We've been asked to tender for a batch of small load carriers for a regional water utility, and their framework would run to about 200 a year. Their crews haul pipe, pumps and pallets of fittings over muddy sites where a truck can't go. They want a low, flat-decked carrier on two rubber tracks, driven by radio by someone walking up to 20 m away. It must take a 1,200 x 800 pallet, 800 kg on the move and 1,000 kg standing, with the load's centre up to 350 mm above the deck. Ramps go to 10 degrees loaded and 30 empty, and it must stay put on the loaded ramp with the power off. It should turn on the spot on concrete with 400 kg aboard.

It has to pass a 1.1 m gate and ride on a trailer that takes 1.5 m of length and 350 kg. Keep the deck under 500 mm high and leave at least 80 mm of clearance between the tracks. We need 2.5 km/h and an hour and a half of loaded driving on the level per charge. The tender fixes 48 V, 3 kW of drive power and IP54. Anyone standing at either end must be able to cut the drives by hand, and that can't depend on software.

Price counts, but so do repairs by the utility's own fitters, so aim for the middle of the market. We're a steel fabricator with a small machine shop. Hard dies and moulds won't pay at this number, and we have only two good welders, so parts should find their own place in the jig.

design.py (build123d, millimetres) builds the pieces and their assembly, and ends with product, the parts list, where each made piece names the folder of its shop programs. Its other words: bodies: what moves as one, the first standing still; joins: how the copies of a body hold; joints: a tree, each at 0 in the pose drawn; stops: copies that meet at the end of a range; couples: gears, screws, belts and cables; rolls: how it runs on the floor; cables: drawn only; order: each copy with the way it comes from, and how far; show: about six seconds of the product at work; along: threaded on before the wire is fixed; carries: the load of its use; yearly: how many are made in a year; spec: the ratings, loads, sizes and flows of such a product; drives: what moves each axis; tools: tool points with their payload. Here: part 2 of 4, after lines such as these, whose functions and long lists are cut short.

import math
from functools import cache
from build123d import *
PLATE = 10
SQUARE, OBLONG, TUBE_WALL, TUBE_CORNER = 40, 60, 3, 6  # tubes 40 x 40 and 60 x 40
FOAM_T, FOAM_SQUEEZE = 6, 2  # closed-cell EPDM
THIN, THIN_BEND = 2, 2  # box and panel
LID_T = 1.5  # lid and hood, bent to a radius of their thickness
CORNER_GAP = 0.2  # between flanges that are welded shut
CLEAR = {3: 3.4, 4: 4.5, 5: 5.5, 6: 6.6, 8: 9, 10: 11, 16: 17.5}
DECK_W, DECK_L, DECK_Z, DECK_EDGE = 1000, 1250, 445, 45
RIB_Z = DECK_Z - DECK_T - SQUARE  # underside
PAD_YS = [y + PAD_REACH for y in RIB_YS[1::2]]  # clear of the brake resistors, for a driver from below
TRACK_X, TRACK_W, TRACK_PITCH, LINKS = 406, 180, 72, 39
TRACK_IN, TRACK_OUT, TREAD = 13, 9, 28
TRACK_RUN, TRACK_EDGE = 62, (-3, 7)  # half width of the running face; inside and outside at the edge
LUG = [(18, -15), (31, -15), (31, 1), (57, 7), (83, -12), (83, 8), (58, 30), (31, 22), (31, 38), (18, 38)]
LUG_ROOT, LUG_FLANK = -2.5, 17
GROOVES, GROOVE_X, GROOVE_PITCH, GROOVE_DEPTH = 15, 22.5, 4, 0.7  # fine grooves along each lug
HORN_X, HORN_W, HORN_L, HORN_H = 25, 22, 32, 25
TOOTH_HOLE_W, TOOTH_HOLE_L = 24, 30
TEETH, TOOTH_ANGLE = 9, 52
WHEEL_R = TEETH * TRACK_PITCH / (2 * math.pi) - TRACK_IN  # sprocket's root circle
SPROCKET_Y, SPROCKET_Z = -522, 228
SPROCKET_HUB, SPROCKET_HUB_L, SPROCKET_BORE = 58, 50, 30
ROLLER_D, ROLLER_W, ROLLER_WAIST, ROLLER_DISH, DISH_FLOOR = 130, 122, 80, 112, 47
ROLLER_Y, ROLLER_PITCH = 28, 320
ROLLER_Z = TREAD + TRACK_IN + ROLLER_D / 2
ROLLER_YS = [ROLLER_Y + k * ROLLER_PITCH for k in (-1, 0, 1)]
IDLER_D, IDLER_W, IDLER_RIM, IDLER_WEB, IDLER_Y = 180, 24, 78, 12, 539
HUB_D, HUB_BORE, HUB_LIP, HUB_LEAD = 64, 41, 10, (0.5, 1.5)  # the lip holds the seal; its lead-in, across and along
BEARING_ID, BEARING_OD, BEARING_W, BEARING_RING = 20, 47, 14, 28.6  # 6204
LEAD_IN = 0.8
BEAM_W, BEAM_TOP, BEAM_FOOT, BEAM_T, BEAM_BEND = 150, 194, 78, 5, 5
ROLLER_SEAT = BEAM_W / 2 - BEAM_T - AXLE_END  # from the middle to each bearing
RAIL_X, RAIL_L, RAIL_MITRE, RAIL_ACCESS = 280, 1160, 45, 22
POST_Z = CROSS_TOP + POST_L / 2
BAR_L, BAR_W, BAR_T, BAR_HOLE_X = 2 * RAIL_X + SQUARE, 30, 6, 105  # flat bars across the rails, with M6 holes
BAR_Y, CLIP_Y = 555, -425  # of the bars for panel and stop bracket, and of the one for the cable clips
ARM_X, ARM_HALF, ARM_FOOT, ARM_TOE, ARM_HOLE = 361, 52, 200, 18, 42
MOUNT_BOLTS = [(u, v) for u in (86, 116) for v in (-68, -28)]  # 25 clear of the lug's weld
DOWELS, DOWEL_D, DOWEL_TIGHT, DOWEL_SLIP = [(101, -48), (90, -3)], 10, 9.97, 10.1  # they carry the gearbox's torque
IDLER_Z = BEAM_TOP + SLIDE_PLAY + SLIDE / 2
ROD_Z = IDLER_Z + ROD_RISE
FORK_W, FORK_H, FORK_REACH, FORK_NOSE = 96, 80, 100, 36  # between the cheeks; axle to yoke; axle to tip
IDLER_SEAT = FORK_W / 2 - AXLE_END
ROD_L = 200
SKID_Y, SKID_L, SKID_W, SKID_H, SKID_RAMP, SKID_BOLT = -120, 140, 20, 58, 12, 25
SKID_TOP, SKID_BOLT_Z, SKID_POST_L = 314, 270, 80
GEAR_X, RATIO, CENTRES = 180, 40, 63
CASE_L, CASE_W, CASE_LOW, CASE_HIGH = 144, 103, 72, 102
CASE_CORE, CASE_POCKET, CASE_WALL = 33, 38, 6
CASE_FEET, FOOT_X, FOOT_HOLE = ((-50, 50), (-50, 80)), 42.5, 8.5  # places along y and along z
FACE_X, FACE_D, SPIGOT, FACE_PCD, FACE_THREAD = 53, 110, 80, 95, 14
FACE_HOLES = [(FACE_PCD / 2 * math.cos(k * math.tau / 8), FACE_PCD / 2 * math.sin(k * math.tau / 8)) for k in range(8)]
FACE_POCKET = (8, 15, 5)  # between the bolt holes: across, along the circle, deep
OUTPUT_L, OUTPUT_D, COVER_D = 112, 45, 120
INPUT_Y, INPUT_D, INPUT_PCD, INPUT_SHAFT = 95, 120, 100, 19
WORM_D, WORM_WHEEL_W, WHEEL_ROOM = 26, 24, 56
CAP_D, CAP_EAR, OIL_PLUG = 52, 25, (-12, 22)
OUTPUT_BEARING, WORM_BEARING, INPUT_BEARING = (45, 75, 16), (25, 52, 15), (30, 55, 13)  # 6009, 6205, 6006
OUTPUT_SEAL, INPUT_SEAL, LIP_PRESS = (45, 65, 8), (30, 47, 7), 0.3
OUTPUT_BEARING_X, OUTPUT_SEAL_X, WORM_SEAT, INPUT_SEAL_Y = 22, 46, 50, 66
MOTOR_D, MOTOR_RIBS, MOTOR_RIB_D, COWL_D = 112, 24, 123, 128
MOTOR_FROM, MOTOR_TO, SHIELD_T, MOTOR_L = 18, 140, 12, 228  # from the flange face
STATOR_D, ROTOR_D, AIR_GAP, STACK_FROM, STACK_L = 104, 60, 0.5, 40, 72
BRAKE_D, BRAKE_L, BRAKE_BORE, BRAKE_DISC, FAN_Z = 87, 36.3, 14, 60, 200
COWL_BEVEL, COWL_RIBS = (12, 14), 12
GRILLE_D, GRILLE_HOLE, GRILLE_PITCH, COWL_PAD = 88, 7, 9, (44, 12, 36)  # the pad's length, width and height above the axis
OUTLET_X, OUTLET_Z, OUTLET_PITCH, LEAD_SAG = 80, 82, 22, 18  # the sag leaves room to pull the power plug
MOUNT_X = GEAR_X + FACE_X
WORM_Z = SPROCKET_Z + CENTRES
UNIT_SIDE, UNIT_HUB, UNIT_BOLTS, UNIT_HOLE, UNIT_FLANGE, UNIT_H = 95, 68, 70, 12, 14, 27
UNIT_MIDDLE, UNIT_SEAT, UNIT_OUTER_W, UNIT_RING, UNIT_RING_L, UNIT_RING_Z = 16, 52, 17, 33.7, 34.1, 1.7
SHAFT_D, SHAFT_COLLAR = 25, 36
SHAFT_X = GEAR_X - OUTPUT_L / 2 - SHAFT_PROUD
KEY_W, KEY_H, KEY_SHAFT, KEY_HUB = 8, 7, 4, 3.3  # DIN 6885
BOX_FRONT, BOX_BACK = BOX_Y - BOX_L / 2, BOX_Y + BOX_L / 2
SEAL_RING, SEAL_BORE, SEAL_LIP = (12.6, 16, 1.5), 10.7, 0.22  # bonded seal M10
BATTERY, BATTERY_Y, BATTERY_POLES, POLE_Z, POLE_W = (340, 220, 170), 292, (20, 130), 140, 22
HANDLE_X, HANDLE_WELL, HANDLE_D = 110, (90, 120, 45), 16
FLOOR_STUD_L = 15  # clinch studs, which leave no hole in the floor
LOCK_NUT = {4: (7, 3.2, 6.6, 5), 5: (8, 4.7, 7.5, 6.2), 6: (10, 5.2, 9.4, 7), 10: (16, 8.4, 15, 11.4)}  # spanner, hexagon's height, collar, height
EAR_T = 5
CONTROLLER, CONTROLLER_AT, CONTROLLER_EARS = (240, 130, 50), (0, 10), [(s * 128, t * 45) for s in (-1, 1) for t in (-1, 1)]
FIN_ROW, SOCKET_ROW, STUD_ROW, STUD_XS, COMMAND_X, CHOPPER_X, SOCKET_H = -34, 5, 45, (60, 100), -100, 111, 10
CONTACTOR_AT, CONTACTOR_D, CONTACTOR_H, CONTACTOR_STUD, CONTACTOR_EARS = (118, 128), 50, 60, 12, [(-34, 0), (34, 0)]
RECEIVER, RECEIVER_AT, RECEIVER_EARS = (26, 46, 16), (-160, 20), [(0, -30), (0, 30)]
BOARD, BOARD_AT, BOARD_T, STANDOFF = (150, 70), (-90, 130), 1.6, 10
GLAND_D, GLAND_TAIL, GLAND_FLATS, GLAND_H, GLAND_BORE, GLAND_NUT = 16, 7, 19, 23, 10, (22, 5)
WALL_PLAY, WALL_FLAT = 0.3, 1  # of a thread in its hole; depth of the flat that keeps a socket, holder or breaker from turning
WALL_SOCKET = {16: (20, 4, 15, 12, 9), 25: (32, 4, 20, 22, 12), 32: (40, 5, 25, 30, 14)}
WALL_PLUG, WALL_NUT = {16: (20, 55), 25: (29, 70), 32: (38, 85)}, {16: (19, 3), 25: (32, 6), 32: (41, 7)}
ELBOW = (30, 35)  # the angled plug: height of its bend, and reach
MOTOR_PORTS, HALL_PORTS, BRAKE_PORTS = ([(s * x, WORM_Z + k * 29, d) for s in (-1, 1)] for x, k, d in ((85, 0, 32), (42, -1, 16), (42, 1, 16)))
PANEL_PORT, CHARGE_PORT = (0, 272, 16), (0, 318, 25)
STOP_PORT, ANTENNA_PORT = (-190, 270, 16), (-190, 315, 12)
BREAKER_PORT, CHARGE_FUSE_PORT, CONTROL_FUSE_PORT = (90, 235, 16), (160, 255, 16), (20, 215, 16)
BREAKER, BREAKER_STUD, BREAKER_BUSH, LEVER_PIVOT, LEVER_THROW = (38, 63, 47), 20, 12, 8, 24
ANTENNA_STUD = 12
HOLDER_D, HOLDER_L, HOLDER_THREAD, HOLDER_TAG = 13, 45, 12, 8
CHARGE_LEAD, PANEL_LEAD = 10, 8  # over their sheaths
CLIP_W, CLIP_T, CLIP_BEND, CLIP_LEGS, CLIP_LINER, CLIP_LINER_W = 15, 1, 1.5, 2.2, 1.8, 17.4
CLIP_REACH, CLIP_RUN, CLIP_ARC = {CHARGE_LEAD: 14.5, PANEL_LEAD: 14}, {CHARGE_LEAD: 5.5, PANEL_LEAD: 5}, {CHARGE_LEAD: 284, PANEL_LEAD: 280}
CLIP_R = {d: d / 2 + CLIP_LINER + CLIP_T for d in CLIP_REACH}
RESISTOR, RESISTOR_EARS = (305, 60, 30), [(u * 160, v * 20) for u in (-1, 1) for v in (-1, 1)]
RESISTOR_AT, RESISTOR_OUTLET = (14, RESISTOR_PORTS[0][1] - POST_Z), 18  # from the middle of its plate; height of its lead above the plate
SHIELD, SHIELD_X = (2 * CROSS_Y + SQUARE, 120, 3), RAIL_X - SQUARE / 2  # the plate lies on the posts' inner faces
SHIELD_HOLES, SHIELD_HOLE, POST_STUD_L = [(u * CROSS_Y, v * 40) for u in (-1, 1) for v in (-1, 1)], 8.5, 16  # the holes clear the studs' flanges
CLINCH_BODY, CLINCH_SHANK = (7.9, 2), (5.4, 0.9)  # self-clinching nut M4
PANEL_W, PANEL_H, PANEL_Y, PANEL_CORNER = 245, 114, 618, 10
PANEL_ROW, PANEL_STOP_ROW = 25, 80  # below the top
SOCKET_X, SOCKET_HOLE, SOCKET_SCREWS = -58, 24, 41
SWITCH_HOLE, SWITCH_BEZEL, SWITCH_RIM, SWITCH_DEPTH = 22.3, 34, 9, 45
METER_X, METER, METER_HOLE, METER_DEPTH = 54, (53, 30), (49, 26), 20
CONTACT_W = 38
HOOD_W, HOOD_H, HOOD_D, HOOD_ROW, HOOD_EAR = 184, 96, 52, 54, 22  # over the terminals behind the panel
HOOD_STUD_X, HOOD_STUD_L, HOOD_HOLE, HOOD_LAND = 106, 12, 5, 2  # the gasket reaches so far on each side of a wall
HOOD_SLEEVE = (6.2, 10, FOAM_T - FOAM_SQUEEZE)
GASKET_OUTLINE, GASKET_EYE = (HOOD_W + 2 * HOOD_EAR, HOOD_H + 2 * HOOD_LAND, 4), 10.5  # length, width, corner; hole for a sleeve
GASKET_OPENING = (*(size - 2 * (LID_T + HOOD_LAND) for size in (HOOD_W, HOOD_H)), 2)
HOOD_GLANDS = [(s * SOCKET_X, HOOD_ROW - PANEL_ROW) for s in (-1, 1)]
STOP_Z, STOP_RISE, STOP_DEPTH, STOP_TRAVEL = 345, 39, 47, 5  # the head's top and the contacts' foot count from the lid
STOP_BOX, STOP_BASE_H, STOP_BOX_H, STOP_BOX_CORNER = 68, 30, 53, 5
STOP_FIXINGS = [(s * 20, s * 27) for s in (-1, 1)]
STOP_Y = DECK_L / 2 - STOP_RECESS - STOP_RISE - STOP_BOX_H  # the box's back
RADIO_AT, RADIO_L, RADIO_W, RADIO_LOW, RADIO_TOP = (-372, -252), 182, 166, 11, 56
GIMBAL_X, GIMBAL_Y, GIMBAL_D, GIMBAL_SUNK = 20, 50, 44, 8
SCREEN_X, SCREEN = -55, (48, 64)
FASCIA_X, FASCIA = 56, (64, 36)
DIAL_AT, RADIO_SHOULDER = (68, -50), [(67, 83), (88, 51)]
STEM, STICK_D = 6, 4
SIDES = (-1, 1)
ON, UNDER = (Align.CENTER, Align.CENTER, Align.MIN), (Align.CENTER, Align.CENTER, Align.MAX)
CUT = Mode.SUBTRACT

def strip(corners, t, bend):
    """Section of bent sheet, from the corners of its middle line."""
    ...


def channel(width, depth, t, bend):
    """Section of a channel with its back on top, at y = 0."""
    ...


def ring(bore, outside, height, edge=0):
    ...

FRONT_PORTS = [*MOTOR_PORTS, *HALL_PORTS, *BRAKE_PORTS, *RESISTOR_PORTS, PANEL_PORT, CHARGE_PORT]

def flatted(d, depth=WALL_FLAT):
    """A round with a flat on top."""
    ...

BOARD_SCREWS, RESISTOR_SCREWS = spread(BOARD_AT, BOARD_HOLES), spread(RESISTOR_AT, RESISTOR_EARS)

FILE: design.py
def make_panel_hood():
    """Shuts in the terminals behind the panel; its back is z = 0, and its rim presses into a gasket."""
    # The seam welds that shut its corners are not drawn
    knee, x, ear = 2 * LID_T, (HOOD_W - LID_T) / 2, LID_T / 2 - HOOD_D
    half = [(x, -LID_T / 2), (x, ear), (HOOD_W / 2 + HOOD_EAR, ear)]
    with BuildPart() as hood:
        extrude(Plane.XZ * strip([(-u, v) for u, v in reversed(half)] + half, LID_T, LID_T), amount=HOOD_H / 2 - knee, both=True)
        extrude(Plane.YZ * channel(HOOD_H, HOOD_D, LID_T, LID_T), amount=HOOD_W / 2 - knee, both=True)
        with BuildSketch(Plane.XY.offset(-knee)):  # the walls run on to the corners
            with GridLocations(0, HOOD_H - LID_T, 1, 2):
                Rectangle(HOOD_W, LID_T)
        extrude(amount=knee - HOOD_D)
        with BuildSketch(Plane.XY.offset(-knee)):
            with GridLocations(2 * x, 0, 2, 1):
                Rectangle(LID_T, HOOD_H - 2 * (LID_T + CORNER_GAP))
        extrude(amount=2 * knee - HOOD_D)
        with GridLocations(2 * HOOD_STUD_X, 0, 2, 1):
            Hole(HOOD_HOLE / 2)
        with Locations(*HOOD_GLANDS):
            Hole((GLAND_D + WALL_PLAY) / 2)
    return hood.part


def make_hood_gasket():
    """Drawn free, so it stands into panel and hood by its squeeze."""
    with BuildPart() as gasket:
        with BuildSketch():
            RectangleRounded(*GASKET_OUTLINE)
            RectangleRounded(*GASKET_OPENING, mode=CUT)
        extrude(amount=FOAM_T)
        with GridLocations(2 * HOOD_STUD_X, 0, 2, 1):
            Hole(GASKET_EYE / 2)
    return gasket.part


# ================================================================ Bought: track

def track_route():
    """The cord line in the y-z plane: for each wheel its centre, radius, the outward direction at which the track arrives, the angle that it wraps, and the straight that follows."""
    wheels = [((SPROCKET_Y, SPROCKET_Z), WHEEL_R), ((ROLLER_YS[0], ROLLER_Z), ROLLER_D / 2), ((ROLLER_YS[-1], ROLLER_Z), ROLLER_D / 2), ((IDLER_Y, IDLER_Z), IDLER_D / 2)]
    runs = []
    for (a, ra), (b, rb) in zip(wheels, wheels[1:] + wheels[:1]):
        apart = math.dist(a, b)
        runs.append((math.atan2(b[1] - a[1], b[0] - a[0]) - math.acos((ra - rb) / apart), math.sqrt(apart ** 2 - (ra - rb) ** 2)))
    return [(centre, r + TRACK_IN, runs[k - 1][0], (runs[k][0] - runs[k - 1][0]) % math.tau, runs[k][1]) for k, (centre, r) in enumerate(wheels)]


def track_plane(along):
    """A plane on the cord line: x across, y along the track, z outward."""
    route = track_route()
    along %= sum(r * wrap + straight for _, r, _, wrap, straight in route)
    for (y, z), r, start, wrap, straight in route:
        if along <= r * wrap + straight:
            break
        along -= r * wrap + straight
    angle = start + min(along / r, wrap)
    outward, onward = Vector(0, math.cos(angle), math.sin(angle)), Vector(0, -math.sin(angle), math.cos(angle))
    return Plane(Vector(0, y, z) + outward * r + onward * max(along - r * wrap, 0), x_dir=(1, 0, 0), z_dir=outward)


def track_link():
    """What stands on the band at each steel bar: two grooved tread lugs, the bar's hump and two guide horns."""
    with BuildPart() as link:
        with BuildSketch(Plane.XY.offset(TREAD)):
            for turn in (1, -1):
                Polygon(*[(turn * x, turn * y) for x, y in LUG], align=None)
        extrude(amount=LUG_ROOT - TREAD, taper=-LUG_FLANK)
        Box(TRACK_W - 0.4, 2 * TRACK_PITCH, 4 * TREAD, mode=Mode.INTERSECT)
        with BuildSketch(Plane.XZ):
            with Locations(*[(s * (GROOVE_X + k * GROOVE_PITCH), TREAD) for s in SIDES for k in range(GROOVES)]):
                RegularPolygon(GROOVE_DEPTH, 4)
        extrude(amount=TRACK_PITCH, both=True, mode=CUT)
        with BuildSketch():
            Rectangle(2 * HORN_X, TRACK_PITCH - TOOTH_HOLE_L)
        extrude(amount=TRACK_OUT + 4, taper=35)
        with BuildSketch(Plane.XY.offset(2 - TRACK_IN)):
            with GridLocations(2 * HORN_X, 0, 2, 1):
                Rectangle(HORN_W, HORN_L)
        extrude(amount=-HORN_H - 2, taper=12)
    return link.part


def make_track():
    route = track_route()
    pitch = sum(r * wrap + straight for _, r, _, wrap, straight in route) / LINKS
    first = route[0][1] * (math.radians(180 - TOOTH_ANGLE) - route[0][2] % math.tau)
    half = [(TRACK_RUN, -TRACK_IN), (TRACK_W / 2, TRACK_EDGE[0]), (TRACK_W / 2, TRACK_EDGE[1]), (TRACK_RUN, TRACK_OUT)]
    with BuildSketch() as section:
        Polygon(*half, *[(-x, z) for x, z in reversed(half)], align=None)
    with BuildPart() as track:
        along = 0
        for (y, z), r, _, wrap, straight in route:
            revolve(track_plane(along).location * (Plane.XZ * section.sketch), axis=Axis((0, y, z), (1, 0, 0)), revolution_arc=math.degrees(wrap))
            leaving = track_plane(along + r * wrap)
            extrude(leaving.location * (Plane.XZ * section.sketch), amount=straight, dir=-leaving.y_dir)
            along += r * wrap + straight
        with Locations(*[track_plane(first + (k + 0.5) * pitch).location for k in range(LINKS)]):
            add(track_link())
        with Locations(*[track_plane(first + k * pitch).location for k in range(LINKS)]):
            Box(TOOTH_HOLE_W, TOOTH_HOLE_L, 2 * TRACK_IN + 8, mode=CUT)
        Box(2 * TRACK_W, 2 * DECK_L, TREAD, align=UNDER, mode=CUT)  # the lugs lie flat on the floor
    return track.part


# ================================================================ Bought: gear motor

def side_face(way):
    """Boss, spigot and bolt holes round the output on one side; returns what is added and what is taken away."""
    plane = Plane((0, 0, 0), x_dir=(0, 1, 0), z_dir=(way, 0, 0))
    with BuildPart(plane) as boss:
        with Locations((0, 0, OUTPUT_BEARING_X - 2)):
            Cylinder(FACE_D / 2, FACE_X - OUTPUT_BEARING_X + 2, align=ON)
            Cylinder(SPIGOT / 2 - 0.02, OUTPUT_L / 2 - OUTPUT_BEARING_X + 2, align=ON)
    with BuildPart(plane) as room:
        Cylinder(OUTPUT_BEARING[1] / 2, OUTPUT_BEARING_X + OUTPUT_BEARING[2], align=ON)
        Cylinder(OUTPUT_SEAL[1] / 2, OUTPUT_L, align=ON)
        with Locations((0, 0, FACE_X)):
            with Locations(*FACE_HOLES):
                Cylinder(4, FACE_THREAD, align=UNDER)
            with PolarLocations(FACE_PCD / 2, len(FACE_HOLES), 180 / len(FACE_HOLES)):
                Box(*FACE_POCKET, align=UNDER)
    return boss.part, room.part


def make_gearbox_case():
    """Output along x, worm along y above it, motor flange toward +y."""
    end, middle = CASE_L / 2, (CASE_HIGH - CASE_LOW) / 2
    tall, side, panel = CASE_HIGH + CASE_LOW, CASE_W / 2, CASE_L / 2 - 4
    with BuildPart() as case:
        with BuildSketch(Plane.YZ.offset(CASE_CORE)):  # a frame with four feet on each side
            with Locations((0, middle)):
                RectangleRounded(CASE_L, tall, 3)
                with GridLocations(CASE_L, 0, 2, 1):
                    Rectangle(3, tall - 70, mode=CUT)
                with GridLocations(0, tall, 1, 2):
                    Rectangle(CASE_L - 70, 3, mode=CUT)
        extrude(amount=side - CASE_CORE)
        with BuildSketch(Plane.YZ.offset(CASE_POCKET)):
            with Locations((0, middle)):
                RectangleRounded(CASE_L - 2 * CASE_WALL, tall - 2 * CASE_WALL, 6)
        extrude(amount=side, mode=CUT)
        with BuildSketch(Plane.XZ.offset(end)):
            with Locations(*[(FOOT_X, z) for z in CASE_FEET[1]]):
                Circle(FOOT_HOLE / 2)
        extrude(amount=-CASE_L, mode=CUT)
        with Locations(*[(FOOT_X, y, middle) for y in CASE_FEET[0]]):
            Cylinder(FOOT_HOLE / 2, tall, mode=CUT)
        for z in CASE_FEET[1]:  # the feet's sunk fields
            with Locations(*[(FOOT_X, s * end, z + step) for s in SIDES for step in (-10.5, 12)]):
                Box(13, 2, 7, mode=CUT)
        for y in CASE_FEET[0]:
            with Locations(*[(FOOT_X, y + step, z) for z in (CASE_HIGH, -CASE_LOW) for step in (-11, 11)]):
                Box(13, 9, 2, mode=CUT)
        with Locations((FOOT_X, -end, middle), (FOOT_X, end, middle)):
            Box(11, 5, tall - 76, mode=CUT)
        mirror(about=Plane.YZ)
        with BuildSketch(Plane.YZ):  # the gear chamber
            Circle(panel - 4)
            with Locations((0, -16)):
                Rectangle(2 * panel, CASE_HIGH + 8, align=(Align.CENTER, Align.MIN))
        extrude(amount=CASE_CORE, both=True)
        with Locations((0, 0, CASE_HIGH - 8)):  # cooling fins, above and below
            with GridLocations(8.5, 0, 7, 1):
                Box(3, 2 * panel - 16, 7, align=ON)
            with GridLocations(0, 2 * panel - 5, 1, 2):
                Box(2 * CASE_CORE, 5, 7, align=ON)
        for x in (-18, -6, 6, 18):
            with BuildSketch(Plane.YZ.offset(x)):
                Polygon((-panel, -22), (-panel, -58), (12 - panel, -68), (panel - 12, -68), (panel, -58), (panel, -22), (panel - 10, -14), (10 - panel, -14), align=None)
            extrude(amount=1.5, both=True)
        with BuildSketch(Plane.XZ.offset(panel)):  # the worm's blind end, the oil plug and the type plate's pad
            with Locations((0, CENTRES)):
                Circle(CAP_D / 2 + 6)
                with GridLocations(2 * CAP_EAR, 2 * CAP_EAR, 2, 2):
                    Circle(6.5)
        extrude(amount=end - panel)
        with BuildSketch(Plane.XZ.offset(panel)):
            with Locations(OIL_PLUG):
                Circle(9)
            with Locations((0, -3)):
                RectangleRounded(36, 14, 2)
        extrude(amount=2)
        with BuildSketch(Plane.XZ.offset(panel + 2)):
            with Locations(OIL_PLUG):
                RegularPolygon(4, 6, major_radius=False)
        extrude(amount=-4, mode=CUT)
        with BuildPart(Plane.XZ.offset(end), mode=CUT):
            with Locations((0, CENTRES)):
                with GridLocations(2 * CAP_EAR, 2 * CAP_EAR, 2, 2):
                    Cylinder(2.5, 10, align=UNDER)
        with Locations((0, 20, CASE_HIGH - 8)):
            Cylinder(7, 14, align=ON)  # vent
        worm = Plane((0, 0, CENTRES), x_dir=(1, 0, 0), z_dir=(0, 1, 0))
        with BuildPart(worm):
            with Locations((0, 0, panel)):
                Cylinder(34, INPUT_Y - panel, align=ON)
            with Locations((0, 0, INPUT_Y)):
                Cylinder(INPUT_D / 2, 8, align=UNDER)
            with Locations((0, 0, INPUT_Y - 8)):
                with PolarLocations(INPUT_PCD / 2, 4, 45):
                    add(hexagon(10, 4), rotation=(180, 0, 0))  # the motor's four M6 bolts
        boss, room = side_face(1)
        add(boss)
        with BuildPart(Plane.YZ.offset(-CASE_CORE)):
            Cylinder(COVER_D / 2, 8, align=UNDER)
        add(room, mode=CUT)
        with BuildPart(Plane.YZ.offset(OUTPUT_BEARING_X - 2), mode=CUT):
            Cylinder(WHEEL_ROOM, CASE_W, align=UNDER)
        with BuildPart(worm, mode=CUT):
            for d, start, stop in ((CAP_D, -end, -WORM_SEAT), (44, -WORM_SEAT, WORM_SEAT), (INPUT_BEARING[1], WORM_SEAT, WORM_SEAT + INPUT_BEARING[2]),
                                   (INPUT_SEAL[1], WORM_SEAT, INPUT_Y), (SPIGOT, INPUT_Y - 3.5, INPUT_Y)):
                with Locations((0, 0, start)):
                    Cylinder(d / 2, stop - start, align=ON)
    return case.part


def make_gearbox_cover():
    boss, room = side_face(-1)
    with BuildPart() as cover:
        add(boss)
        with BuildPart(Plane.YZ.offset(-CASE_CORE - 8)):
            Cylinder(WHEEL_ROOM, CASE_CORE + 10 - OUTPUT_BEARING_X, align=ON)
            Cylinder(COVER_D / 2, 6, align=UNDER)
            with Locations((0, 0, -6)):
                with PolarLocations(FACE_D / 2, 8, 22.5):
                    Cylinder(4.3, 5, align=UNDER)  # its screws' heads
        add(room, mode=CUT)
    return cover.part


def make_gearbox_cap():
    with BuildPart() as cap:
        Cylinder(CAP_D / 2, CASE_L / 2 - WORM_SEAT - WORM_BEARING[2] - 0.5, align=ON)
        Cylinder(CAP_D / 2 - 3, 4, align=ON, mode=CUT)
    return cap.part


def make_unit_ring(bore, outside, width):
    """A bearing inside the gear motor."""
    return ring(bore + 0.1, outside, width, 0.5)


def make_lip_seal(bore, outside, width, dust_lip=False):
    """Open toward the oil or grease at z = 0; the lip is drawn a little into its shaft."""
    r, rim = bore / 2, outside / 2
    heel = [(r, width), (r, width - 0.4), (r + 1.4, width - 1.2)] if dust_lip else [(r + 1.5, width)]
    with BuildPart() as seal:
        with BuildSketch(Plane.XZ):
            Polygon((rim, 0), (rim, width), *heel, (r + 1.4, width - 2), (r - LIP_PRESS, 2), (r + 1.5, 0.4), (r + 2.5, 1.5), (r + 2.5, width - 2),
                    (rim - 2, width - 2), (rim - 2, 0), align=None)
        revolve(axis=Axis.Z)
    return seal.part


def make_output_hub():
    with BuildPart() as hub:
        Cylinder(OUTPUT_D / 2, OUTPUT_L)
        Cylinder(OUTPUT_D / 2 + 4, 2 * OUTPUT_BEARING_X - 0.1)
        Cylinder(36, WORM_WHEEL_W)
        Hole(SHAFT_D / 2)
        chamfer([e for e in hub.edges().filter_by(GeomType.CIRCLE) if e.radius < SHAFT_D / 2 + 0.1], LEAD_IN)
        Box(SHAFT_D / 2 + KEY_HUB, KEY_W, OUTPUT_L, align=(Align.MIN, Align.CENTER, Align.CENTER), mode=CUT)
    return hub.part


def make_worm_wheel():
    with BuildPart() as wheel:
        Cylinder(WHEEL_ROOM - 2, WORM_WHEEL_W)
        Torus(CENTRES, WORM_D / 2 + 0.2, mode=CUT)
        Hole(36)
    return wheel.part


def stepped(steps):
    """A solid of revolution from rows of (diameter, from, to)."""
    with BuildPart() as part:
        for d, start, stop in steps:
            with Locations((0, 0, start)):
                Cylinder(d / 2, stop - start, align=ON)
    return part.part


def make_worm():
    with BuildPart() as worm:
        add(stepped([(WORM_BEARING[0], -WORM_SEAT - WORM_BEARING[2], -WORM_SEAT + 1), (31, 0.05 - WORM_SEAT, -44), (20, -44, 44), (WORM_D, -30, 30),
                     (36, 44, WORM_SEAT - 0.05), (INPUT_BEARING[0], WORM_SEAT - 1, INPUT_Y - 5)]))
        with Locations((0, 0, INPUT_Y - 42)):
            Cylinder(INPUT_SHAFT / 2, 42, align=ON, mode=CUT)
            Box(INPUT_SHAFT / 2 + 2.8, 6, 42, align=(Align.MIN, Align.CENTER, Align.MIN), mode=CUT)
    return worm.part


def make_motor_flange():
    with BuildPart() as flange:
        add(stepped([(SPIGOT, -3, 0), (INPUT_D, 0, 10), (MOTOR_D, 10, MOTOR_FROM)]))
        add(stepped([(BEARING_OD, MOTOR_FROM - BEARING_W, MOTOR_FROM), (24, -3, MOTOR_FROM)]), mode=CUT)
    return flange.part


def make_motor_housing():
    with BuildPart() as housing:
        with BuildSketch(Plane.XY.offset(MOTOR_FROM)):
            Circle(MOTOR_D / 2)
            with PolarLocations(MOTOR_RIB_D / 2 - 4, MOTOR_RIBS):
                Rectangle(8, 4)
        extrude(amount=MOTOR_TO - MOTOR_FROM)
        with Locations((OUTLET_X - 10, 0, OUTLET_Z - 12)):  # terminal box, with glands for the three leads
            Box(46, 2 * OUTLET_PITCH + 20, 50, align=UNDER)
        for y, d in ((0, 22), (-OUTLET_PITCH, 13), (OUTLET_PITCH, 13)):
            with Locations((OUTLET_X, y, OUTLET_Z)):
                Cylinder(d / 2, 12, align=UNDER)
        Hole(STATOR_D / 2)
    return housing.part


def make_motor_stator():
    with BuildPart() as stator:
        add(stepped([(STATOR_D, STACK_FROM, STACK_FROM + STACK_L), (STATOR_D - 10, STACK_FROM - 16, STACK_FROM + STACK_L + 16)]))
        add(stepped([(ROTOR_D + 2 * AIR_GAP, 0, MOTOR_TO), (ROTOR_D + 8, 0, STACK_FROM), (ROTOR_D + 8, STACK_FROM + STACK_L, MOTOR_TO)]), mode=CUT)
    return stator.part


def make_motor_rotor():
    """Shaft with its key, magnets, brake disc and fan."""
    rear = MOTOR_TO + SHIELD_T
    with BuildPart() as rotor:
        add(stepped([(INPUT_SHAFT, -40, 0), (BEARING_ID, 0, rear), (BRAKE_BORE, rear, FAN_Z), (26, MOTOR_FROM + 0.05, rear - BEARING_W - 0.05),
                     (ROTOR_D, STACK_FROM, STACK_FROM + STACK_L), (BRAKE_DISC, rear + 0.3, rear + 7.7), (COWL_D - 20, FAN_Z, FAN_Z + 2), (30, FAN_Z, FAN_Z + 14)]))
        with Locations((0, 0, -36)):
            Box(INPUT_SHAFT / 2 + 2.5, 6, 28, align=(Align.MIN, Align.CENTER, Align.MIN))
        with Locations((0, 0, FAN_Z)):
            with PolarLocations(33, 9):
                Box(40, 2, 14, align=ON)
    return rotor.part


def make_motor_shield():
    rear = MOTOR_TO + SHIELD_T
    with BuildPart() as shield:
        add(stepped([(MOTOR_D, MOTOR_TO, rear), (BEARING_OD + 8, rear - BEARING_W, rear)]))
        with Locations((0, 0, MOTOR_TO)):
            with PolarLocations(COWL_D / 2 - 7, 4, 45):
                Cylinder(5.5, SHIELD_T, align=ON)  # seats of the cowl
        Hole(BEARING_OD / 2)
    return shield.part


def make_hall_board():
    with BuildPart() as board:
        add(ring(BEARING_OD + 10, STATOR_D - 14, BOARD_T))
        with PolarLocations(ROTOR_D / 2 + 2, 3, angular_range=90):
            Box(1.6, 4, 24, align=UNDER)  # three Hall sensors at the magnets' end
    return board.part


def make_motor_brake():
    with BuildPart() as brake:
        Cylinder(BRAKE_D / 2, BRAKE_L, align=ON)
        add(stepped([(BRAKE_DISC + 4, 0, 8), (25, 0, BRAKE_L)]), mode=CUT)
    return brake.part


def make_motor_cowl():
    r, (inward, back) = COWL_D / 2, COWL_BEVEL
    with BuildPart() as cowl:
        with BuildSketch(Plane.XZ):
            Polygon((r, MOTOR_TO), (r, MOTOR_L - back), (r - inward, MOTOR_L), (0, MOTOR_L), (0, MOTOR_L - 1.5), (r - inward - 0.7, MOTOR_L - 1.5),
                    (r - 1.5, MOTOR_L - back - 0.6), (r - 1.5, MOTOR_TO), align=None)
        revolve(axis=Axis.Z)
        with BuildPart(mode=Mode.PRIVATE) as rib:  # along the skirt and over the bevel
            with BuildSketch(Plane.XZ):
                Polygon((r - 1, MOTOR_TO), (r + 1, MOTOR_TO), (r + 1, MOTOR_L - back + 0.4), (r - inward + 1.4, MOTOR_L), (r - inward - 0.6, MOTOR_L - 0.5),
                        (r - 1, MOTOR_L - back), align=None)
            extrude(amount=1, both=True)
        with PolarLocations(0, COWL_RIBS):
            add(rib.part)
        with Locations((0, 0, MOTOR_TO + SHIELD_T / 2)):  # the heads of its four screws
            with PolarLocations(r - 0.5, 4, 45):
                add(make_pan_screw(0.5), rotation=(0, 90, 0))
        length, width, height = COWL_PAD
        with BuildSketch(Plane.XY.offset(MOTOR_L)):  # honeycomb grille, below a sunk pad
            cells = HexLocations(GRILLE_PITCH / 2, 11, 11).local_locations
            with Locations(*[cell for cell in cells if cell.position.length < (GRILLE_D - GRILLE_HOLE) / 2 and cell.position.X < height - width]):
                RegularPolygon(GRILLE_HOLE / 2, 6, major_radius=False)
        extrude(amount=-2, mode=CUT)
        with BuildSketch(Plane.XY.offset(MOTOR_L)):
            with Locations((height, 0)):
                SlotOverall(length, width, rotation=90)
        extrude(amount=-0.5, mode=CUT)
    return cowl.part


# ================================================================ Bought: bearings and fasteners

def make_bearing_unit_housing():
    with BuildPart() as housing:
        with BuildSketch():
            RectangleRounded(UNIT_SIDE, UNIT_SIDE, (UNIT_SIDE - UNIT_BOLTS) / 2)
        extrude(amount=UNIT_FLANGE)
        fillet(housing.edges().group_by(Axis.Z)[-1], 1.5)
        with Locations((0, 0, UNIT_FLANGE)):
            Cone(UNIT_HUB / 2 - 0.5, 0.46 * UNIT_HUB, UNIT_H - UNIT_FLANGE, align=ON)
        with Locations(Pos(0, 0, (UNIT_FLANGE + UNIT_H) / 2 + 1) * Rot(0, 90, 0)):  # grease nipple
            Cylinder(3.5, UNIT_HUB / 2 + 4, align=ON)
            Cylinder(2.2, UNIT_HUB / 2 + 8, align=ON)
        with Locations((0, 0, UNIT_MIDDLE)):
            Sphere(UNIT_SEAT / 2 + 0.05, mode=CUT)
        Cylinder(0.42 * UNIT_SIDE, 0.7 * UNIT_FLANGE, mode=CUT)
        with GridLocations(UNIT_BOLTS, UNIT_BOLTS, 2, 2):
            Hole(UNIT_HOLE / 2)
    return housing.part

def make_bearing_unit_outer_ring():
    with BuildPart() as outer:
        Sphere(UNIT_SEAT / 2)
        Cylinder(UNIT_SEAT, UNIT_OUTER_W, mode=Mode.INTERSECT)
        Hole(UNIT_RING / 2 + 0.05)
        with Locations(*[(0, 0, s * UNIT_OUTER_W / 2) for s in SIDES]):
            Cylinder(0.2 * UNIT_RING + 0.3 * UNIT_SEAT, 2.4, mode=CUT)  # the seals lie a little deep
    return outer.part


def make_bearing_unit_inner_ring():
    with BuildPart() as inner:
        Cylinder(UNIT_RING / 2, UNIT_RING_L, align=ON)
        chamfer(inner.edges().filter_by(GeomType.CIRCLE), 0.6)
        Hole(SHAFT_D / 2)
        chamfer([e for e in inner.edges().filter_by(GeomType.CIRCLE) if e.radius < SHAFT_D / 2 + 0.1], 1)
        for turn in (-100, 20):  # two grub screws lock it on the shaft
            with Locations(Rot(0, 0, turn) * Pos(UNIT_RING / 2, 0, UNIT_RING_L - 5) * Rot(0, 90, 0)):
                Cylinder(3, 1.6, mode=CUT)
                with Locations((0, 0, -3)):
                    add(hexagon(3, 3), mode=CUT)
    return inner.part


def make_bearing_inner_ring():
    with BuildPart() as inner:
        add(ring(BEARING_ID, BEARING_RING, BEARING_W))
        chamfer([e for e in inner.edges().filter_by(GeomType.CIRCLE) if e.radius < BEARING_ID / 2 + 0.1], 1)
    return inner.part


def make_bearing_outer_ring():
    with BuildPart() as outer:
        add(ring(BEARING_RING + 0.1, BEARING_OD, BEARING_W))
        chamfer([e for e in outer.edges().filter_by(GeomType.CIRCLE) if e.radius > BEARING_OD / 2 - 0.1], 1)
        with Locations((0, 0, 0), (0, 0, BEARING_W)):
            Cylinder(HUB_BORE / 2 - 0.5, 0.6, mode=CUT)  # the seals lie a little deep
    return outer.part


def hexagon(flats, height):
    with BuildPart() as part:
        with BuildSketch():
            RegularPolygon(flats / 2, 6, major_radius=False)
        extrude(amount=height)
    return part.part


def make_cap_screw(d, length):
    head, key = {3: (5.5, 2.5), 4: (7, 3), 5: (8.5, 4), 6: (10, 5), 8: (13, 6), 10: (16, 8)}[d]
    with BuildPart() as screw:
        Cylinder(head / 2, d, align=ON)
        chamfer(screw.edges().group_by(Axis.Z)[-1], d / 11)
        Cylinder(d / 2, length, align=UNDER)
        chamfer(screw.edges().group_by(Axis.Z)[0], min(0.12 * d, 0.6))
        with Locations((0, 0, 0.45 * d)):
            add(hexagon(key, d), mode=CUT)
    return screw.part


def make_pan_screw(length):
    with BuildPart() as screw:
        Cylinder(4, 3.1, align=ON)
        fillet(screw.edges().group_by(Axis.Z)[-1], 1.6)
        with Locations((0, 0, 3.1)):
            Box(4, 0.9, 3.6, mode=CUT)
            Box(0.9, 4, 3.6, mode=CUT)
        Cylinder(2, length, align=UNDER)
    return screw.part


def make_nut(d, flats, height):
    with BuildPart() as nut:
        Cylinder(0.578 * flats, height, align=ON)
        chamfer(nut.edges().filter_by(GeomType.CIRCLE), 0.06 * flats)
        add(hexagon(flats, height), mode=Mode.INTERSECT)
        Hole(d / 2)
    return nut.part


def make_lock_nut(d):
    flats, low, collar, height = LOCK_NUT[d]
    with BuildPart() as nut:
        Cylinder(collar / 2, height, align=ON)
        chamfer(nut.edges().group_by(Axis.Z)[-1], 0.1 * d)
        add(make_nut(d, flats, low))
        Hole(d / 2)
    return nut.part


def make_washer(sizes):
    return ring(*sizes)


def make_tension_rod():
    with BuildPart() as rod:
        Cylinder(8, ROD_L, align=UNDER)
        chamfer(rod.edges().group_by(Axis.Z)[0], 0.6)
    return rod.part


def make_key(length):
    with BuildPart() as key:
        with BuildSketch():
            SlotOverall(length, KEY_W)
        extrude(amount=KEY_H)
        chamfer(key.edges().group_by(Axis.Z)[0] + key.edges().group_by(Axis.Z)[-1], 0.3)
    return key.part


def make_dowel():
    with BuildPart() as dowel:
        Cylinder(DOWEL_D / 2, 2 * PLATE, align=ON)
        chamfer(dowel.edges().filter_by(GeomType.CIRCLE), 1)
    return dowel.part


def make_floor_stud(d):
    with BuildPart() as stud:
        Cylinder(d / 2, FLOOR_STUD_L, align=ON)
        chamfer(stud.edges().group_by(Axis.Z)[-1], 0.6)
    return stud.part


def make_bonded_seal_lip():
    r, web, t = SEAL_BORE / 2, SEAL_RING[0] / 2 - 0.01, SEAL_RING[2]
    half = [(r, 0.3 * t), (r + 0.25, -SEAL_LIP), (r + 0.5, -SEAL_LIP), (web, 0)]
    with BuildPart() as lip:
        with BuildSketch(Plane.XZ):
            Polygon(*half, *[(x, t - z) for x, z in reversed(half)], align=None)
        revolve(axis=Axis.Z)
    return lip.part


def make_standoff():
    with BuildPart() as standoff:
        add(hexagon(5.5, STANDOFF))
        Cylinder(1.5, 5, align=UNDER)
        with Locations((0, 0, STANDOFF)):
            Cylinder(1.5, 6, align=UNDER, mode=CUT)
    return standoff.part


def make_clinch_nut():
    with BuildPart() as nut:
        add(stepped([(CLINCH_BODY[0], 0, CLINCH_BODY[1]), (CLINCH_SHANK[0], -CLINCH_SHANK[1], 0)]))
        Hole(2)
    return nut.part


def make_weld_stud(d, length):
    with BuildPart() as stud:
        add(stepped([(d + 1.5, 0, 1), (d, 0, length)]))
        chamfer(stud.edges().group_by(Axis.Z)[-1], 0.4)
    return stud.part


def make_gland():
    with BuildPart() as gland:
        add(stepped([(GLAND_D, -GLAND_TAIL, GLAND_H - 4), (0.95 * GLAND_FLATS, GLAND_H / 3, GLAND_H)]))
        fillet(gland.edges().group_by(Axis.Z)[-1], 0.18 * GLAND_FLATS)
        add(hexagon(GLAND_FLATS, GLAND_H / 4))
        with Locations((0, 0, 0.3 * GLAND_H)):
            add(hexagon(GLAND_FLATS, GLAND_H / 3))
        Hole(GLAND_BORE / 2)
    return gland.part


def make_clip_band(d):
    """A P-clip drawn shut: the cable runs along y above the origin, the screw stands toward +x."""
    r, bend, upper, end = CLIP_R[d] - CLIP_T / 2, CLIP_BEND + CLIP_T / 2, CLIP_LEGS - CLIP_T / 2, CLIP_REACH[d] + CLIP_W / 2
    fall = math.asin((CLIP_R[d] - upper - bend) / (r + bend))
    knee = (r + bend) * math.cos(fall)
    with BuildPart() as band:
        with BuildLine(Plane.XZ) as path:
            Line((end, CLIP_T / 2), (0, CLIP_T / 2))
            CenterArc((0, CLIP_R[d]), r, -90, -270 - math.degrees(fall))
            CenterArc((knee, upper + bend), bend, 180 - math.degrees(fall), 90 + math.degrees(fall))
            Line((knee, upper), (end, upper))
        with BuildSketch(Plane((end, 0, CLIP_T / 2), x_dir=(0, 1, 0), z_dir=(-1, 0, 0))):
            Rectangle(CLIP_W, CLIP_T)
        sweep(path=path.line)
        with Locations((CLIP_REACH[d], 0)):
            Hole(3.2)
        fillet(band.edges().filter_by(Axis.Z).group_by(Axis.X)[-1], 0.4 * CLIP_W)
    return band.part


def make_clip_liner(d):
    with BuildPart() as liner:
        with BuildSketch(Plane.YZ) as section:  # a channel that grips the band's edges
            with Locations((0, (CLIP_T + CLIP_LINER - 0.8) / 2)):
                Rectangle(CLIP_LINER_W, CLIP_T + CLIP_LINER + 0.8)
            with Locations((0, CLIP_T / 2)):
                Rectangle(CLIP_W + 0.1, CLIP_T + 0.1, mode=CUT)
            with Locations((0, -0.5)):
                Rectangle(CLIP_W - 4, 1.2, mode=CUT)
        extrude(amount=CLIP_RUN[d])
        revolve(section.sketch, axis=Axis((0, 0, CLIP_R[d]), (0, 1, 0)), revolution_arc=CLIP_ARC[d])
        split(bisect_by=Plane.XY)  # the screw presses the lips flat
    return liner.part


# ================================================================ Bought: electrics

def eared_case(size, ears):
    """A case that stands on z = 0, with an ear for each M4 screw."""
    with BuildPart() as case:
        with BuildSketch():
            RectangleRounded(size[0], size[1], 3)
        extrude(amount=size[2])
        with BuildSketch():
            with Locations(*ears):
                RectangleRounded(18, 18, 3)
        extrude(amount=EAR_T)
        with Locations(*ears):
            Hole(CLEAR[4] / 2)
    return case.part


def make_battery():
    with BuildPart() as battery:
        Box(*BATTERY, align=ON)
        fillet(battery.edges().filter_by(Axis.Z), 10)
        fillet(battery.edges().group_by(Axis.Z)[-1], 4)
        with Locations(*[(x, BATTERY[1] / 2, POLE_Z) for x in BATTERY_POLES]):
            Box(POLE_W, 2 * POLE_W, POLE_W)  # keyed single-pole sockets, with their elbow plugs
        with Locations(*[(s * HANDLE_X, 0, BATTERY[2]) for s in SIDES]):  # two sunk handles
            Box(*HANDLE_WELL, align=UNDER, mode=CUT)
            with Locations((0, 0, -HANDLE_D / 2 - 1)):
                Cylinder(HANDLE_D / 2, HANDLE_WELL[1], rotation=(90, 0, 0))
    return battery.part


def make_controller():
    with BuildPart() as controller:
        add(eared_case(CONTROLLER, CONTROLLER_EARS))
        with Locations((0, FIN_ROW, CONTROLLER[2])):
            with GridLocations(10, 0, 22, 1):
                Box(5, 46, 16, align=UNDER, mode=CUT)  # fins
        with Locations((0, 0, CONTROLLER[2])):
            with Locations(*[(x, SOCKET_ROW) for x, _, _ in MOTOR_PORTS]):
                Box(32, 18, SOCKET_H, align=ON)  # keyed motor sockets
            with Locations(*[(x, SOCKET_ROW) for x, _, _ in HALL_PORTS], (COMMAND_X, STUD_ROW)):
                Box(18, 9, SOCKET_H, align=ON)  # Hall and command sockets
            with Locations(*[(s * CHOPPER_X, SOCKET_ROW) for s in SIDES]):
                Box(9, 18, SOCKET_H, align=ON)  # brake resistors' sockets
            with Locations(*[(x, STUD_ROW) for x in STUD_XS]):
                Cylinder(8, SOCKET_H, align=ON)  # battery studs
    return controller.part


def make_contactor():
    with BuildPart() as contactor:
        add(eared_case((CONTACTOR_D + 2, CONTACTOR_D + 2, 2 * EAR_T), CONTACTOR_EARS))
        Cylinder(CONTACTOR_D / 2, CONTACTOR_H, align=ON)
        with Locations((0, 0, CONTACTOR_H)):
            with GridLocations(2 * CONTACTOR_STUD, 0, 2, 1):
                Cylinder(6, SOCKET_H, align=ON)
            with Locations((0, 17)):
                Box(10, 6, SOCKET_H, align=ON)  # coil socket
    return contactor.part


def make_brake_resistor():
    """The lead leaves toward -x."""
    with BuildPart() as resistor:
        add(eared_case(RESISTOR, RESISTOR_EARS))
        with Locations((0, 0, RESISTOR[2])):
            with GridLocations(0, 8, 1, 6):
                Box(RESISTOR[0], 4, 6, align=UNDER, mode=CUT)  # fins
        with Locations((-RESISTOR[0] / 2, 0, RESISTOR_OUTLET)):
            Cylinder(5.5, 6, rotation=(0, 90, 0))  # its lead is potted in here
    return resistor.part


def make_wall_socket(d):
    """The flange seals on the wall's outside, at z = 0."""
    flange, height, tail, nose, reach = WALL_SOCKET[d]
    with BuildPart() as socket:
        add(stepped([(flange, 0, height), (nose, height, height + reach)]))
        chamfer(socket.edges().group_by(Axis.Z)[-1], 0.5)
        extrude(flatted(d), amount=-tail)
    return socket.part


def make_wall_plug(d, length=None):
    """Its coupling nut stands on the socket's flange, at z = 0."""
    (outside, usual), (*_, nose, reach) = WALL_PLUG[d], WALL_SOCKET[d]
    length = length or usual
    with BuildPart() as plug:
        add(stepped([(outside, 0, 1.5 * reach), (0.85 * outside, 0, length)]))
        fillet(plug.edges().group_by(Axis.Z)[-1], outside / 6)
        with PolarLocations(outside / 2, 12):
            Cylinder(outside / 25, 1.5 * reach, align=ON, mode=CUT)  # grip
        Cylinder(nose / 2, reach + 1, align=ON, mode=CUT)
    return plug.part


def make_elbow_plug():
    """The lead leaves toward -x."""
    with BuildPart() as plug:
        add(make_wall_plug(STOP_PORT[2], ELBOW[0] + 10))
        with Locations((0, 0, ELBOW[0])):
            Cylinder(7, ELBOW[1], rotation=(0, -90, 0), align=ON)
    return plug.part


def make_fuse_holder():
    """The flange seals on the wall's outside, at z = 0; the cartridge comes out with the cap."""
    d = CONTROL_FUSE_PORT[2]
    with BuildPart() as holder:
        add(stepped([(d + 6, 0, 4), (d + 3, 4, 18), (HOLDER_D, -HOLDER_L, 0)]))
        fillet(holder.edges().group_by(Axis.Z)[-1], 2)
        extrude(flatted(d), amount=-HOLDER_THREAD)
        with Locations((0, 0, -HOLDER_L)):
            Box(6.3, 0.8, HOLDER_TAG, align=UNDER)  # the feed's tab
    return holder.part


def make_breaker_body():
    """It stands inside the wall, whose outside is z = 0."""
    with BuildPart() as body:
        with Locations((0, 0, -THIN)):
            Box(*BREAKER, align=UNDER)
        extrude(Plane.XY.offset(-THIN) * flatted(BREAKER_PORT[2]), amount=THIN + BREAKER_BUSH)
        with Locations((0, 0, LEVER_PIVOT)):
            Sphere(4.55, mode=CUT)
            Cone(2.6, 4.2, BREAKER_BUSH - LEVER_PIVOT, align=ON, mode=CUT)
        with Locations((0, 0, -THIN - BREAKER[2])):
            with GridLocations(0, 2 * BREAKER_STUD, 1, 2):
                Cylinder(6, SOCKET_H, align=UNDER)  # line and load studs
    return body.part


def make_breaker_lever():
    with BuildPart() as lever:
        Cone(2, 2.6, 20, align=ON)
        fillet(lever.edges().group_by(Axis.Z)[-1], 1.5)
        Sphere(4.5)
    return lever.part


def make_receiver():
    return eared_case(RECEIVER, RECEIVER_EARS)


def make_charging_socket():
    with BuildPart() as socket:
        with BuildSketch():
            SlotOverall(SOCKET_SCREWS + 13, 15)
            RectangleRounded(32, 28, 8)
        extrude(amount=3)
        with BuildSketch(Plane.XY.offset(3)):
            RectangleRounded(30, 26, 8)
        extrude(amount=6, taper=8)  # sprung cap
        with Locations((0, 13, 5)):
            Cylinder(2.5, 20, rotation=(0, 90, 0))
        Cylinder(SOCKET_HOLE / 2 - 0.3, 26, align=UNDER)
        with GridLocations(SOCKET_SCREWS, 0, 2, 1):
            Hole(CLEAR[4] / 2)
    return socket.part


def make_switch_head():
    with BuildPart() as head:
        Cylinder(SWITCH_BEZEL / 2, SWITCH_RIM, align=ON)
        chamfer(head.edges().group_by(Axis.Z)[-1], 1.5)
        Cylinder(11, 16, align=UNDER)
        with Locations((0, 11.5, 0)):
            Box(3, 2.4, 0.8 * THIN, align=UNDER)  # lug in the hole's notch
        with Locations((0, 0, 2)):
            Cylinder(13.15, SWITCH_RIM, align=ON, mode=CUT)
    return head.part


def make_switch_handle():
    with BuildPart() as handle:
        with Locations((0, 0, 2.1)):
            Cylinder(13, SWITCH_RIM - 1.6, align=ON)
        with BuildSketch(Plane.XY.offset(SWITCH_RIM + 0.3)):
            with Locations((2, 0)):
                RectangleRounded(29, 8, 3.5)
        extrude(amount=13, taper=3)
        fillet(handle.edges().group_by(Axis.Z)[-1], 0.8)
    return handle.part


def make_ring_nut(height):
    with BuildPart() as nut:
        with Locations((0, 0, -THIN - height)):
            add(ring(22, 29, height))
        with PolarLocations(14.5, 12):
            Hole(1.45)
    return nut.part


def make_contact_block(top, depth, width):
    with BuildPart() as block:
        with Locations((0, 0, -top)):
            Box(30, 30, 6, align=UNDER)
            Box(width, CONTACT_W, depth - top, align=UNDER)
        with Locations((0, 0, -depth)):
            with GridLocations(0, 28, 1, 2):
                Cylinder(3.3, 3, mode=CUT)  # terminal screws
    return block.part


def make_voltmeter():
    with BuildPart() as meter:
        Box(*METER, 2.5, align=ON)
        chamfer(meter.edges().group_by(Axis.Z)[-1], 0.8)
        Box(METER_HOLE[0] - 0.4, METER_HOLE[1] - 0.4, METER_DEPTH, align=UNDER)
        with Locations((0, 4, 2.5)):
            Box(METER[0] - 10, 14, 1.2, mode=CUT)  # display window
        with Locations((4, -9, 2.5), (16, -9, 2.5)):
            Cylinder(2.8, 1.5, align=ON)
        with BuildSketch(Plane.XZ):  # catches behind the panel
            edge = METER_HOLE[0] / 2
            Polygon((edge - 1, -THIN), (edge - 1, -THIN - 8), (edge - 0.2, -THIN - 8), (edge + 0.5, -THIN), align=None)
            mirror(about=Plane.YZ)
        extrude(amount=5, both=True)
        with Locations((0, 0, -THIN - 6)):
            with GridLocations(METER_HOLE[0] - 5, 0, 2, 1):
                Box(2, METER_HOLE[1], 14, mode=CUT)
    return meter.part


def make_stop_body():
    with BuildPart() as body:
        Cylinder(14.75, 11, align=ON)
        fillet(body.edges().group_by(Axis.Z)[-1], 1.2)
        Cylinder(11, 13, align=UNDER)
        with Locations((0, 0, 11)):
            Cylinder(9.15, 2 * STOP_TRAVEL + 2, mode=CUT)
    return body.part


def make_stop_head():
    with BuildPart() as head:
        with Locations((0, 0, STOP_RISE)):
            Cylinder(20, 19, align=UNDER)
        fillet(head.edges().group_by(Axis.Z)[-1], 9.5)
        with Locations((0, 0, 10.2)):
            Cylinder(9, 12, align=ON)
    return head.part


def stop_box_half(height):
    """A cup that is open at z = 0."""
    with BuildPart() as half:
        with BuildSketch():
            RectangleRounded(STOP_BOX, STOP_BOX, STOP_BOX_CORNER)
        extrude(amount=height)
        with BuildSketch():
            RectangleRounded(STOP_BOX - 2 * THIN, STOP_BOX - 2 * THIN, STOP_BOX_CORNER - THIN)
        extrude(amount=height - THIN, mode=CUT)
    return half.part


def make_stop_box_base():
    """Its back is z = 0, and the lead enters at -y."""
    with BuildPart() as base:
        with Locations((0, 0, STOP_BASE_H)):
            add(stop_box_half(STOP_BASE_H), rotation=(180, 0, 0))
        with Locations(*STOP_FIXINGS):
            Hole(CLEAR[4] / 2)
        with Locations((0, 0, STOP_BASE_H / 2)):
            Cylinder((GLAND_D + WALL_PLAY) / 2, STOP_BOX, rotation=(90, 0, 0), align=ON, mode=CUT)
    return base.part


def make_stop_box_lid():
    height = STOP_BOX_H - STOP_BASE_H
    with BuildPart() as lid:
        add(stop_box_half(height))
        fillet(lid.edges().group_by(Axis.Z)[-1], 1.5)
        Hole(SWITCH_HOLE / 2)
        with Locations((0, 0, height)):
            with GridLocations(STOP_BOX - 13, STOP_BOX - 13, 2, 2):
                Cylinder(3, 2, mode=CUT)  # its four sunk screws
    return lid.part


def make_antenna():
    with BuildPart() as antenna:
        Cylinder(15, 18, align=ON)
        fillet(antenna.edges().group_by(Axis.Z)[-1], 8)
        Cylinder(ANTENNA_PORT[2] / 2, ANTENNA_STUD, align=UNDER)
    return antenna.part


# ================================================================ Bought: transmitter

def toggle_places():
    """Three switches on the case's shoulders, and one on its face."""
    (x0, y0), (x1, y1) = RADIO_SHOULDER
    return [Plane(((x0 + x1) / 2, s * (y0 + y1) / 2, z), x_dir=(0, 0, 1), z_dir=(y0 - y1, s * (x1 - x0), 0)).location for s, z in ((-1, 39), (-1, 29), (1, 39))] + [
        Pos(DIAL_AT[0], -DIAL_AT[1], RADIO_TOP - 4)]


def make_transmitter_case():
    a, b = RADIO_L / 2, RADIO_W / 2
    half = [(-a, 0.8 * b), (12 - a, b - 3), (-15, b), *RADIO_SHOULDER, (a, 0.25 * b)]
    with BuildPart() as case:
        with BuildSketch(Plane.XY.offset(RADIO_LOW)) as outline:
            Polygon(*[(x, -y) for x, y in half], *reversed(half), align=None)
            fillet(outline.vertices(), 12)
        extrude(amount=RADIO_TOP - RADIO_LOW - 4)
        chamfer(case.edges().group_by(Axis.Z)[-1], 6)
        fillet(case.edges().group_by(Axis.Z)[0], 5)
        with BuildSketch(Plane.XY.offset(RADIO_LOW + 12)):  # seam of the two shells
            add(outline.sketch)
            add(offset(outline.sketch, -0.7, mode=Mode.PRIVATE), mode=CUT)
        extrude(amount=0.8, mode=CUT)
        with BuildSketch(Plane.XY.offset(RADIO_TOP - 4)):  # raised fields round sticks and screen
            with Locations((GIMBAL_X + 2, 0)):
                RectangleRounded(72, RADIO_W - 16, 8)
            with Locations((SCREEN_X + 2, 0)):
                RectangleRounded(SCREEN[0] + 16, SCREEN[1] + 36, 8)
            with Locations((FASCIA_X - 2, 0)):
                RectangleRounded(FASCIA[0] - 4, FASCIA[1] + 8, 4)
        extrude(amount=4, taper=25)
        with BuildSketch(Plane.XY.offset(RADIO_LOW + 5)):  # feet and grips
            with Locations((18 - a, 0)):
                with GridLocations(0, 130, 1, 2):
                    RectangleRounded(32, 14, 3)
            with Locations((45, 0)):
                with GridLocations(0, 100, 1, 2):
                    RectangleRounded(50, 34, 10)
        extrude(amount=-RADIO_LOW - 5, taper=10)
        with Locations(*[(GIMBAL_X, s * GIMBAL_Y, RADIO_TOP) for s in SIDES]):
            Cone(GIMBAL_D / 2, GIMBAL_D / 2 + 5, GIMBAL_SUNK - 3, align=UNDER, mode=CUT)
            Cylinder(GIMBAL_D / 2, GIMBAL_SUNK, align=UNDER, mode=CUT)
        with Locations((SCREEN_X, 0, RADIO_TOP)):
            Box(*SCREEN, 2, align=UNDER, mode=CUT)
        with BuildSketch(Plane.XY.offset(RADIO_TOP)):  # menu keys, trims and the power switch
            with Locations((SCREEN_X, 0)):
                with GridLocations(23, SCREEN[1] + 16, 2, 2):
                    SlotOverall(19, 6)
            with Locations((-6, -26), (-6, 26)):
                Circle(3.5)
            with Locations((-3, 0)):
                RectangleRounded(13, 18, 2)
        extrude(amount=1.5)
        with Locations((13, 0, RADIO_TOP + 2)):
            Torus(4, 1.3, rotation=(90, 0, 0))  # neck strap eye
        with BuildSketch(Plane.XY.offset(RADIO_TOP - 4)):  # grip lines
            with Locations((-52, 0)):
                with GridLocations(18, 126, 4, 2):
                    Rectangle(1.5, 20)
        extrude(amount=-0.8, mode=CUT)
        with Locations((-28, -b, RADIO_LOW + 16)):
            Cylinder(4, 16, rotation=(90, 0, 0), mode=CUT)  # charging jack
        with Locations((-57, 4.5 - b, RADIO_LOW + 8), (-40, 3.7 - b, RADIO_LOW + 8), (-23, 2.9 - b, RADIO_LOW + 8)):
            Sphere(4)  # finger studs
        with Locations(Plane((-a, 0, RADIO_LOW + 22), z_dir=(-1, 0, 0))):
            Cylinder(9, 5, mode=CUT)  # the trainer port's well
        with Locations(*toggle_places(), Pos(*DIAL_AT, RADIO_TOP - 4)):
            Cylinder(STEM / 2, STEM, align=UNDER, mode=CUT)
    return case.part


def make_transmitter_screen():
    with BuildPart() as screen:
        Box(*SCREEN, 1.5, align=ON)
    return screen.part


def make_transmitter_gimbal():
    with BuildPart() as gimbal:
        Cylinder(GIMBAL_D / 2, 3, align=ON)
        Box(30, 12, 5, align=ON)
        Hole(STICK_D / 2)
    return gimbal.part


def make_transmitter_stick():
    with BuildPart() as stick:
        add(stepped([(STICK_D, -5, 10), (7.5, 8, 28)]))
        fillet(stick.edges().group_by(Axis.Z)[-1], 2)
    return stick.part


def make_transmitter_fascia():
    with BuildPart() as fascia:
        with BuildSketch() as outline:
            Rectangle(*FASCIA)
            chamfer(outline.vertices().group_by(Axis.X)[0], 9)
        extrude(amount=2.5, taper=20)
        with Locations((FASCIA[0] / 2 - 11, 4)):
            Cylinder(8, 15, align=ON)  # knob
        chamfer(fascia.edges().group_by(Axis.Z)[-1], 1.5)
    return fascia.part


def make_transmitter_dial():
    with BuildPart() as dial:
        Cylinder(8, 9, align=ON)
        chamfer(dial.edges().group_by(Axis.Z)[-1], 1.5)
        Cylinder(STEM / 2, STEM, align=UNDER)
    return dial.part


def make_transmitter_toggle():
    with BuildPart() as toggle:
        add(hexagon(8, 3))
        Cone(1.2, 1.8, 20, align=ON)
        Cylinder(STEM / 2, STEM, align=UNDER)
    return toggle.part


# ================================================================ Places

def facing(at, way, x_dir=None):
    """A piece's z along way."""
    return Plane(at, x_dir=x_dir or ((0, 1, 0) if way[0] else (1, 0, 0)), z_dir=way).location


def plate_at(side, x, y, z, t=PLATE):
    """A flat piece that stands along the track, its inner face x from the middle."""
    return facing((x if side > 0 else -x - t, y, z), (1, 0, 0))


def on_shaft(side, x):
    """On a sprocket's axis, z outward and x toward the keyway."""
    angle = math.radians(TOOTH_ANGLE)
    return facing((side * x, SPROCKET_Y, SPROCKET_Z), (side, 0, 0), (0, -math.cos(angle), math.sin(angle)))


def on_worm(side, y):
    """On a worm's axis, y from the output; the motor's terminal box looks inward."""
    return facing((side * GEAR_X, SPROCKET_Y + y, WORM_Z), (0, 1, 0), (-side, 0, 0))


def on_slide(side, y):
    return facing((side * TRACK_X, y, IDLER_Z), (0, 1, 0))


def on_rod(side, y, way=1):
    return facing((side * TRACK_X, y, ROD_Z), (0, way, 0))


def on_wall(port):
    """On the outside of the box's front or back wall, z outward and y up."""
    y, way = (BOX_FRONT, -1) if port in FRONT_PORTS else (BOX_BACK, 1)
    return facing((port[0], y, port[1]), (0, way, 0), (-way, 0, 0))


def behind(place, t=THIN):
    """On the other side of the sheet."""
    return place * Pos(0, 0, -t) * Rot(180, 0, 0)


def on_socket(port):
    return on_wall(port) * Pos(0, 0, WALL_SOCKET[port[2]][1])


def on_panel(x, depth=0, back=False):
    return facing((x, depth - PANEL_Y, RIB_Z - PANEL_ROW), (0, 1 if back else -1, 0))


def on_bracket(height=0):
    """On the stop button's axis, from its box's back; y is up."""
    return facing((0, STOP_Y + height, STOP_Z), (0, 1, 0), (-1, 0, 0))


def on_shield(side, x, y, out=0):
    """On the outer face of a resistor's plate, z outward; x runs along the track and y up."""
    return facing((side * (SHIELD_X + out), ROLLER_Y + x, POST_Z + y), (side, 0, 0))


UP, DOWN = (0, 0, 1), (0, 0, -1)
# six rollers, then two idlers: centre, bearing seat, half width over the plates, the side that it is put in from
WHEELS = [((s * TRACK_X, y, ROLLER_Z), ROLLER_SEAT, BEAM_W / 2, DOWN) for s in SIDES for y in ROLLER_YS] + [
    ((s * TRACK_X, IDLER_Y, IDLER_Z), IDLER_SEAT, FORK_W / 2 + PLATE, (0, 1, 0)) for s in SIDES]
BEARING_PLACES = [facing(at, (way, 0, 0), mouth) * Pos(0, 0, seat) for at, seat, _, mouth in WHEELS for way in SIDES]
AXLE_ENDS = [facing(at, (way, 0, 0)) * Pos(0, 0, half) for at, _, half, _ in WHEELS for way in SIDES]
SHAFT_ENDS = [place for s in SIDES for place in (on_shaft(s, SHAFT_X) * Rot(180, 0, 0), on_shaft(s, TRACK_X + SPROCKET_HUB_L / 2))]
UNIT_PLACES = [facing((s * ARM_X, SPROCKET_Y, SPROCKET_Z), (-s, 0, 0), (0, -1, 0)) for s in SIDES]
UNIT_SCREWS = [place * Pos(u * UNIT_BOLTS / 2, v * UNIT_BOLTS / 2) for place in UNIT_PLACES for u in SIDES for v in SIDES]
MOUNT_SCREWS = [facing((s * MOUNT_X, SPROCKET_Y + u, SPROCKET_Z + v), (-s, 0, 0)) for s in SIDES for u, v in MOUNT_BOLTS]
SKID_SCREWS = [facing((s * (TRACK_X + SKID_W / 2), SKID_Y + u * SKID_BOLT, SKID_BOLT_Z), (s, 0, 0)) for s in SIDES for u in SIDES]
GEAR_PLACES = [Pos(s * GEAR_X, SPROCKET_Y, SPROCKET_Z) for s in SIDES]
SIGNAL_PORTS = [*BRAKE_PORTS, PANEL_PORT, STOP_PORT]
HOOD_SEAT = facing((0, THIN - PANEL_Y, RIB_Z - HOOD_ROW), (0, 1, 0), (-1, 0, 0))
HOOD_PLACE = HOOD_SEAT * Pos(0, 0, HOOD_SLEEVE[2] + HOOD_D)
HOOD_STUDS = [HOOD_SEAT * Pos(s * HOOD_STUD_X, 0) for s in SIDES]
STOP_ENTRY = facing((0, STOP_Y + STOP_BASE_H / 2, STOP_Z - STOP_BOX / 2), DOWN)
STOP_SEATS = [on_bracket(STOP_BOX_H), on_panel(0) * Pos(0, PANEL_ROW - PANEL_STOP_ROW)]  # of the stop buttons at idler end and drive end
GLANDS = [(STOP_ENTRY, THIN)] + [(HOOD_PLACE * Pos(x, y), LID_T) for x, y in HOOD_GLANDS]
DECK_SCREWS = [facing((s * RAIL_X, y, RIB_Z - TUBE_WALL), DOWN) for s in SIDES for y in PAD_YS]
POST_STUDS = [behind(on_shield(s, x, y), 0) for s in SIDES for x, y in SHIELD_HOLES]
RESISTOR_FIXINGS = [on_shield(s, x, y) for s in SIDES for x, y in RESISTOR_SCREWS]
CLIP_PLACES = {d: facing((s * (BAR_HOLE_X - CLIP_REACH[d]), CLIP_Y, RIB_Z), DOWN, (s, 0, 0)) for s, d in zip(SIDES, (CHARGE_LEAD, PANEL_LEAD))}
RADIO = Pos(*RADIO_AT, DECK_Z)
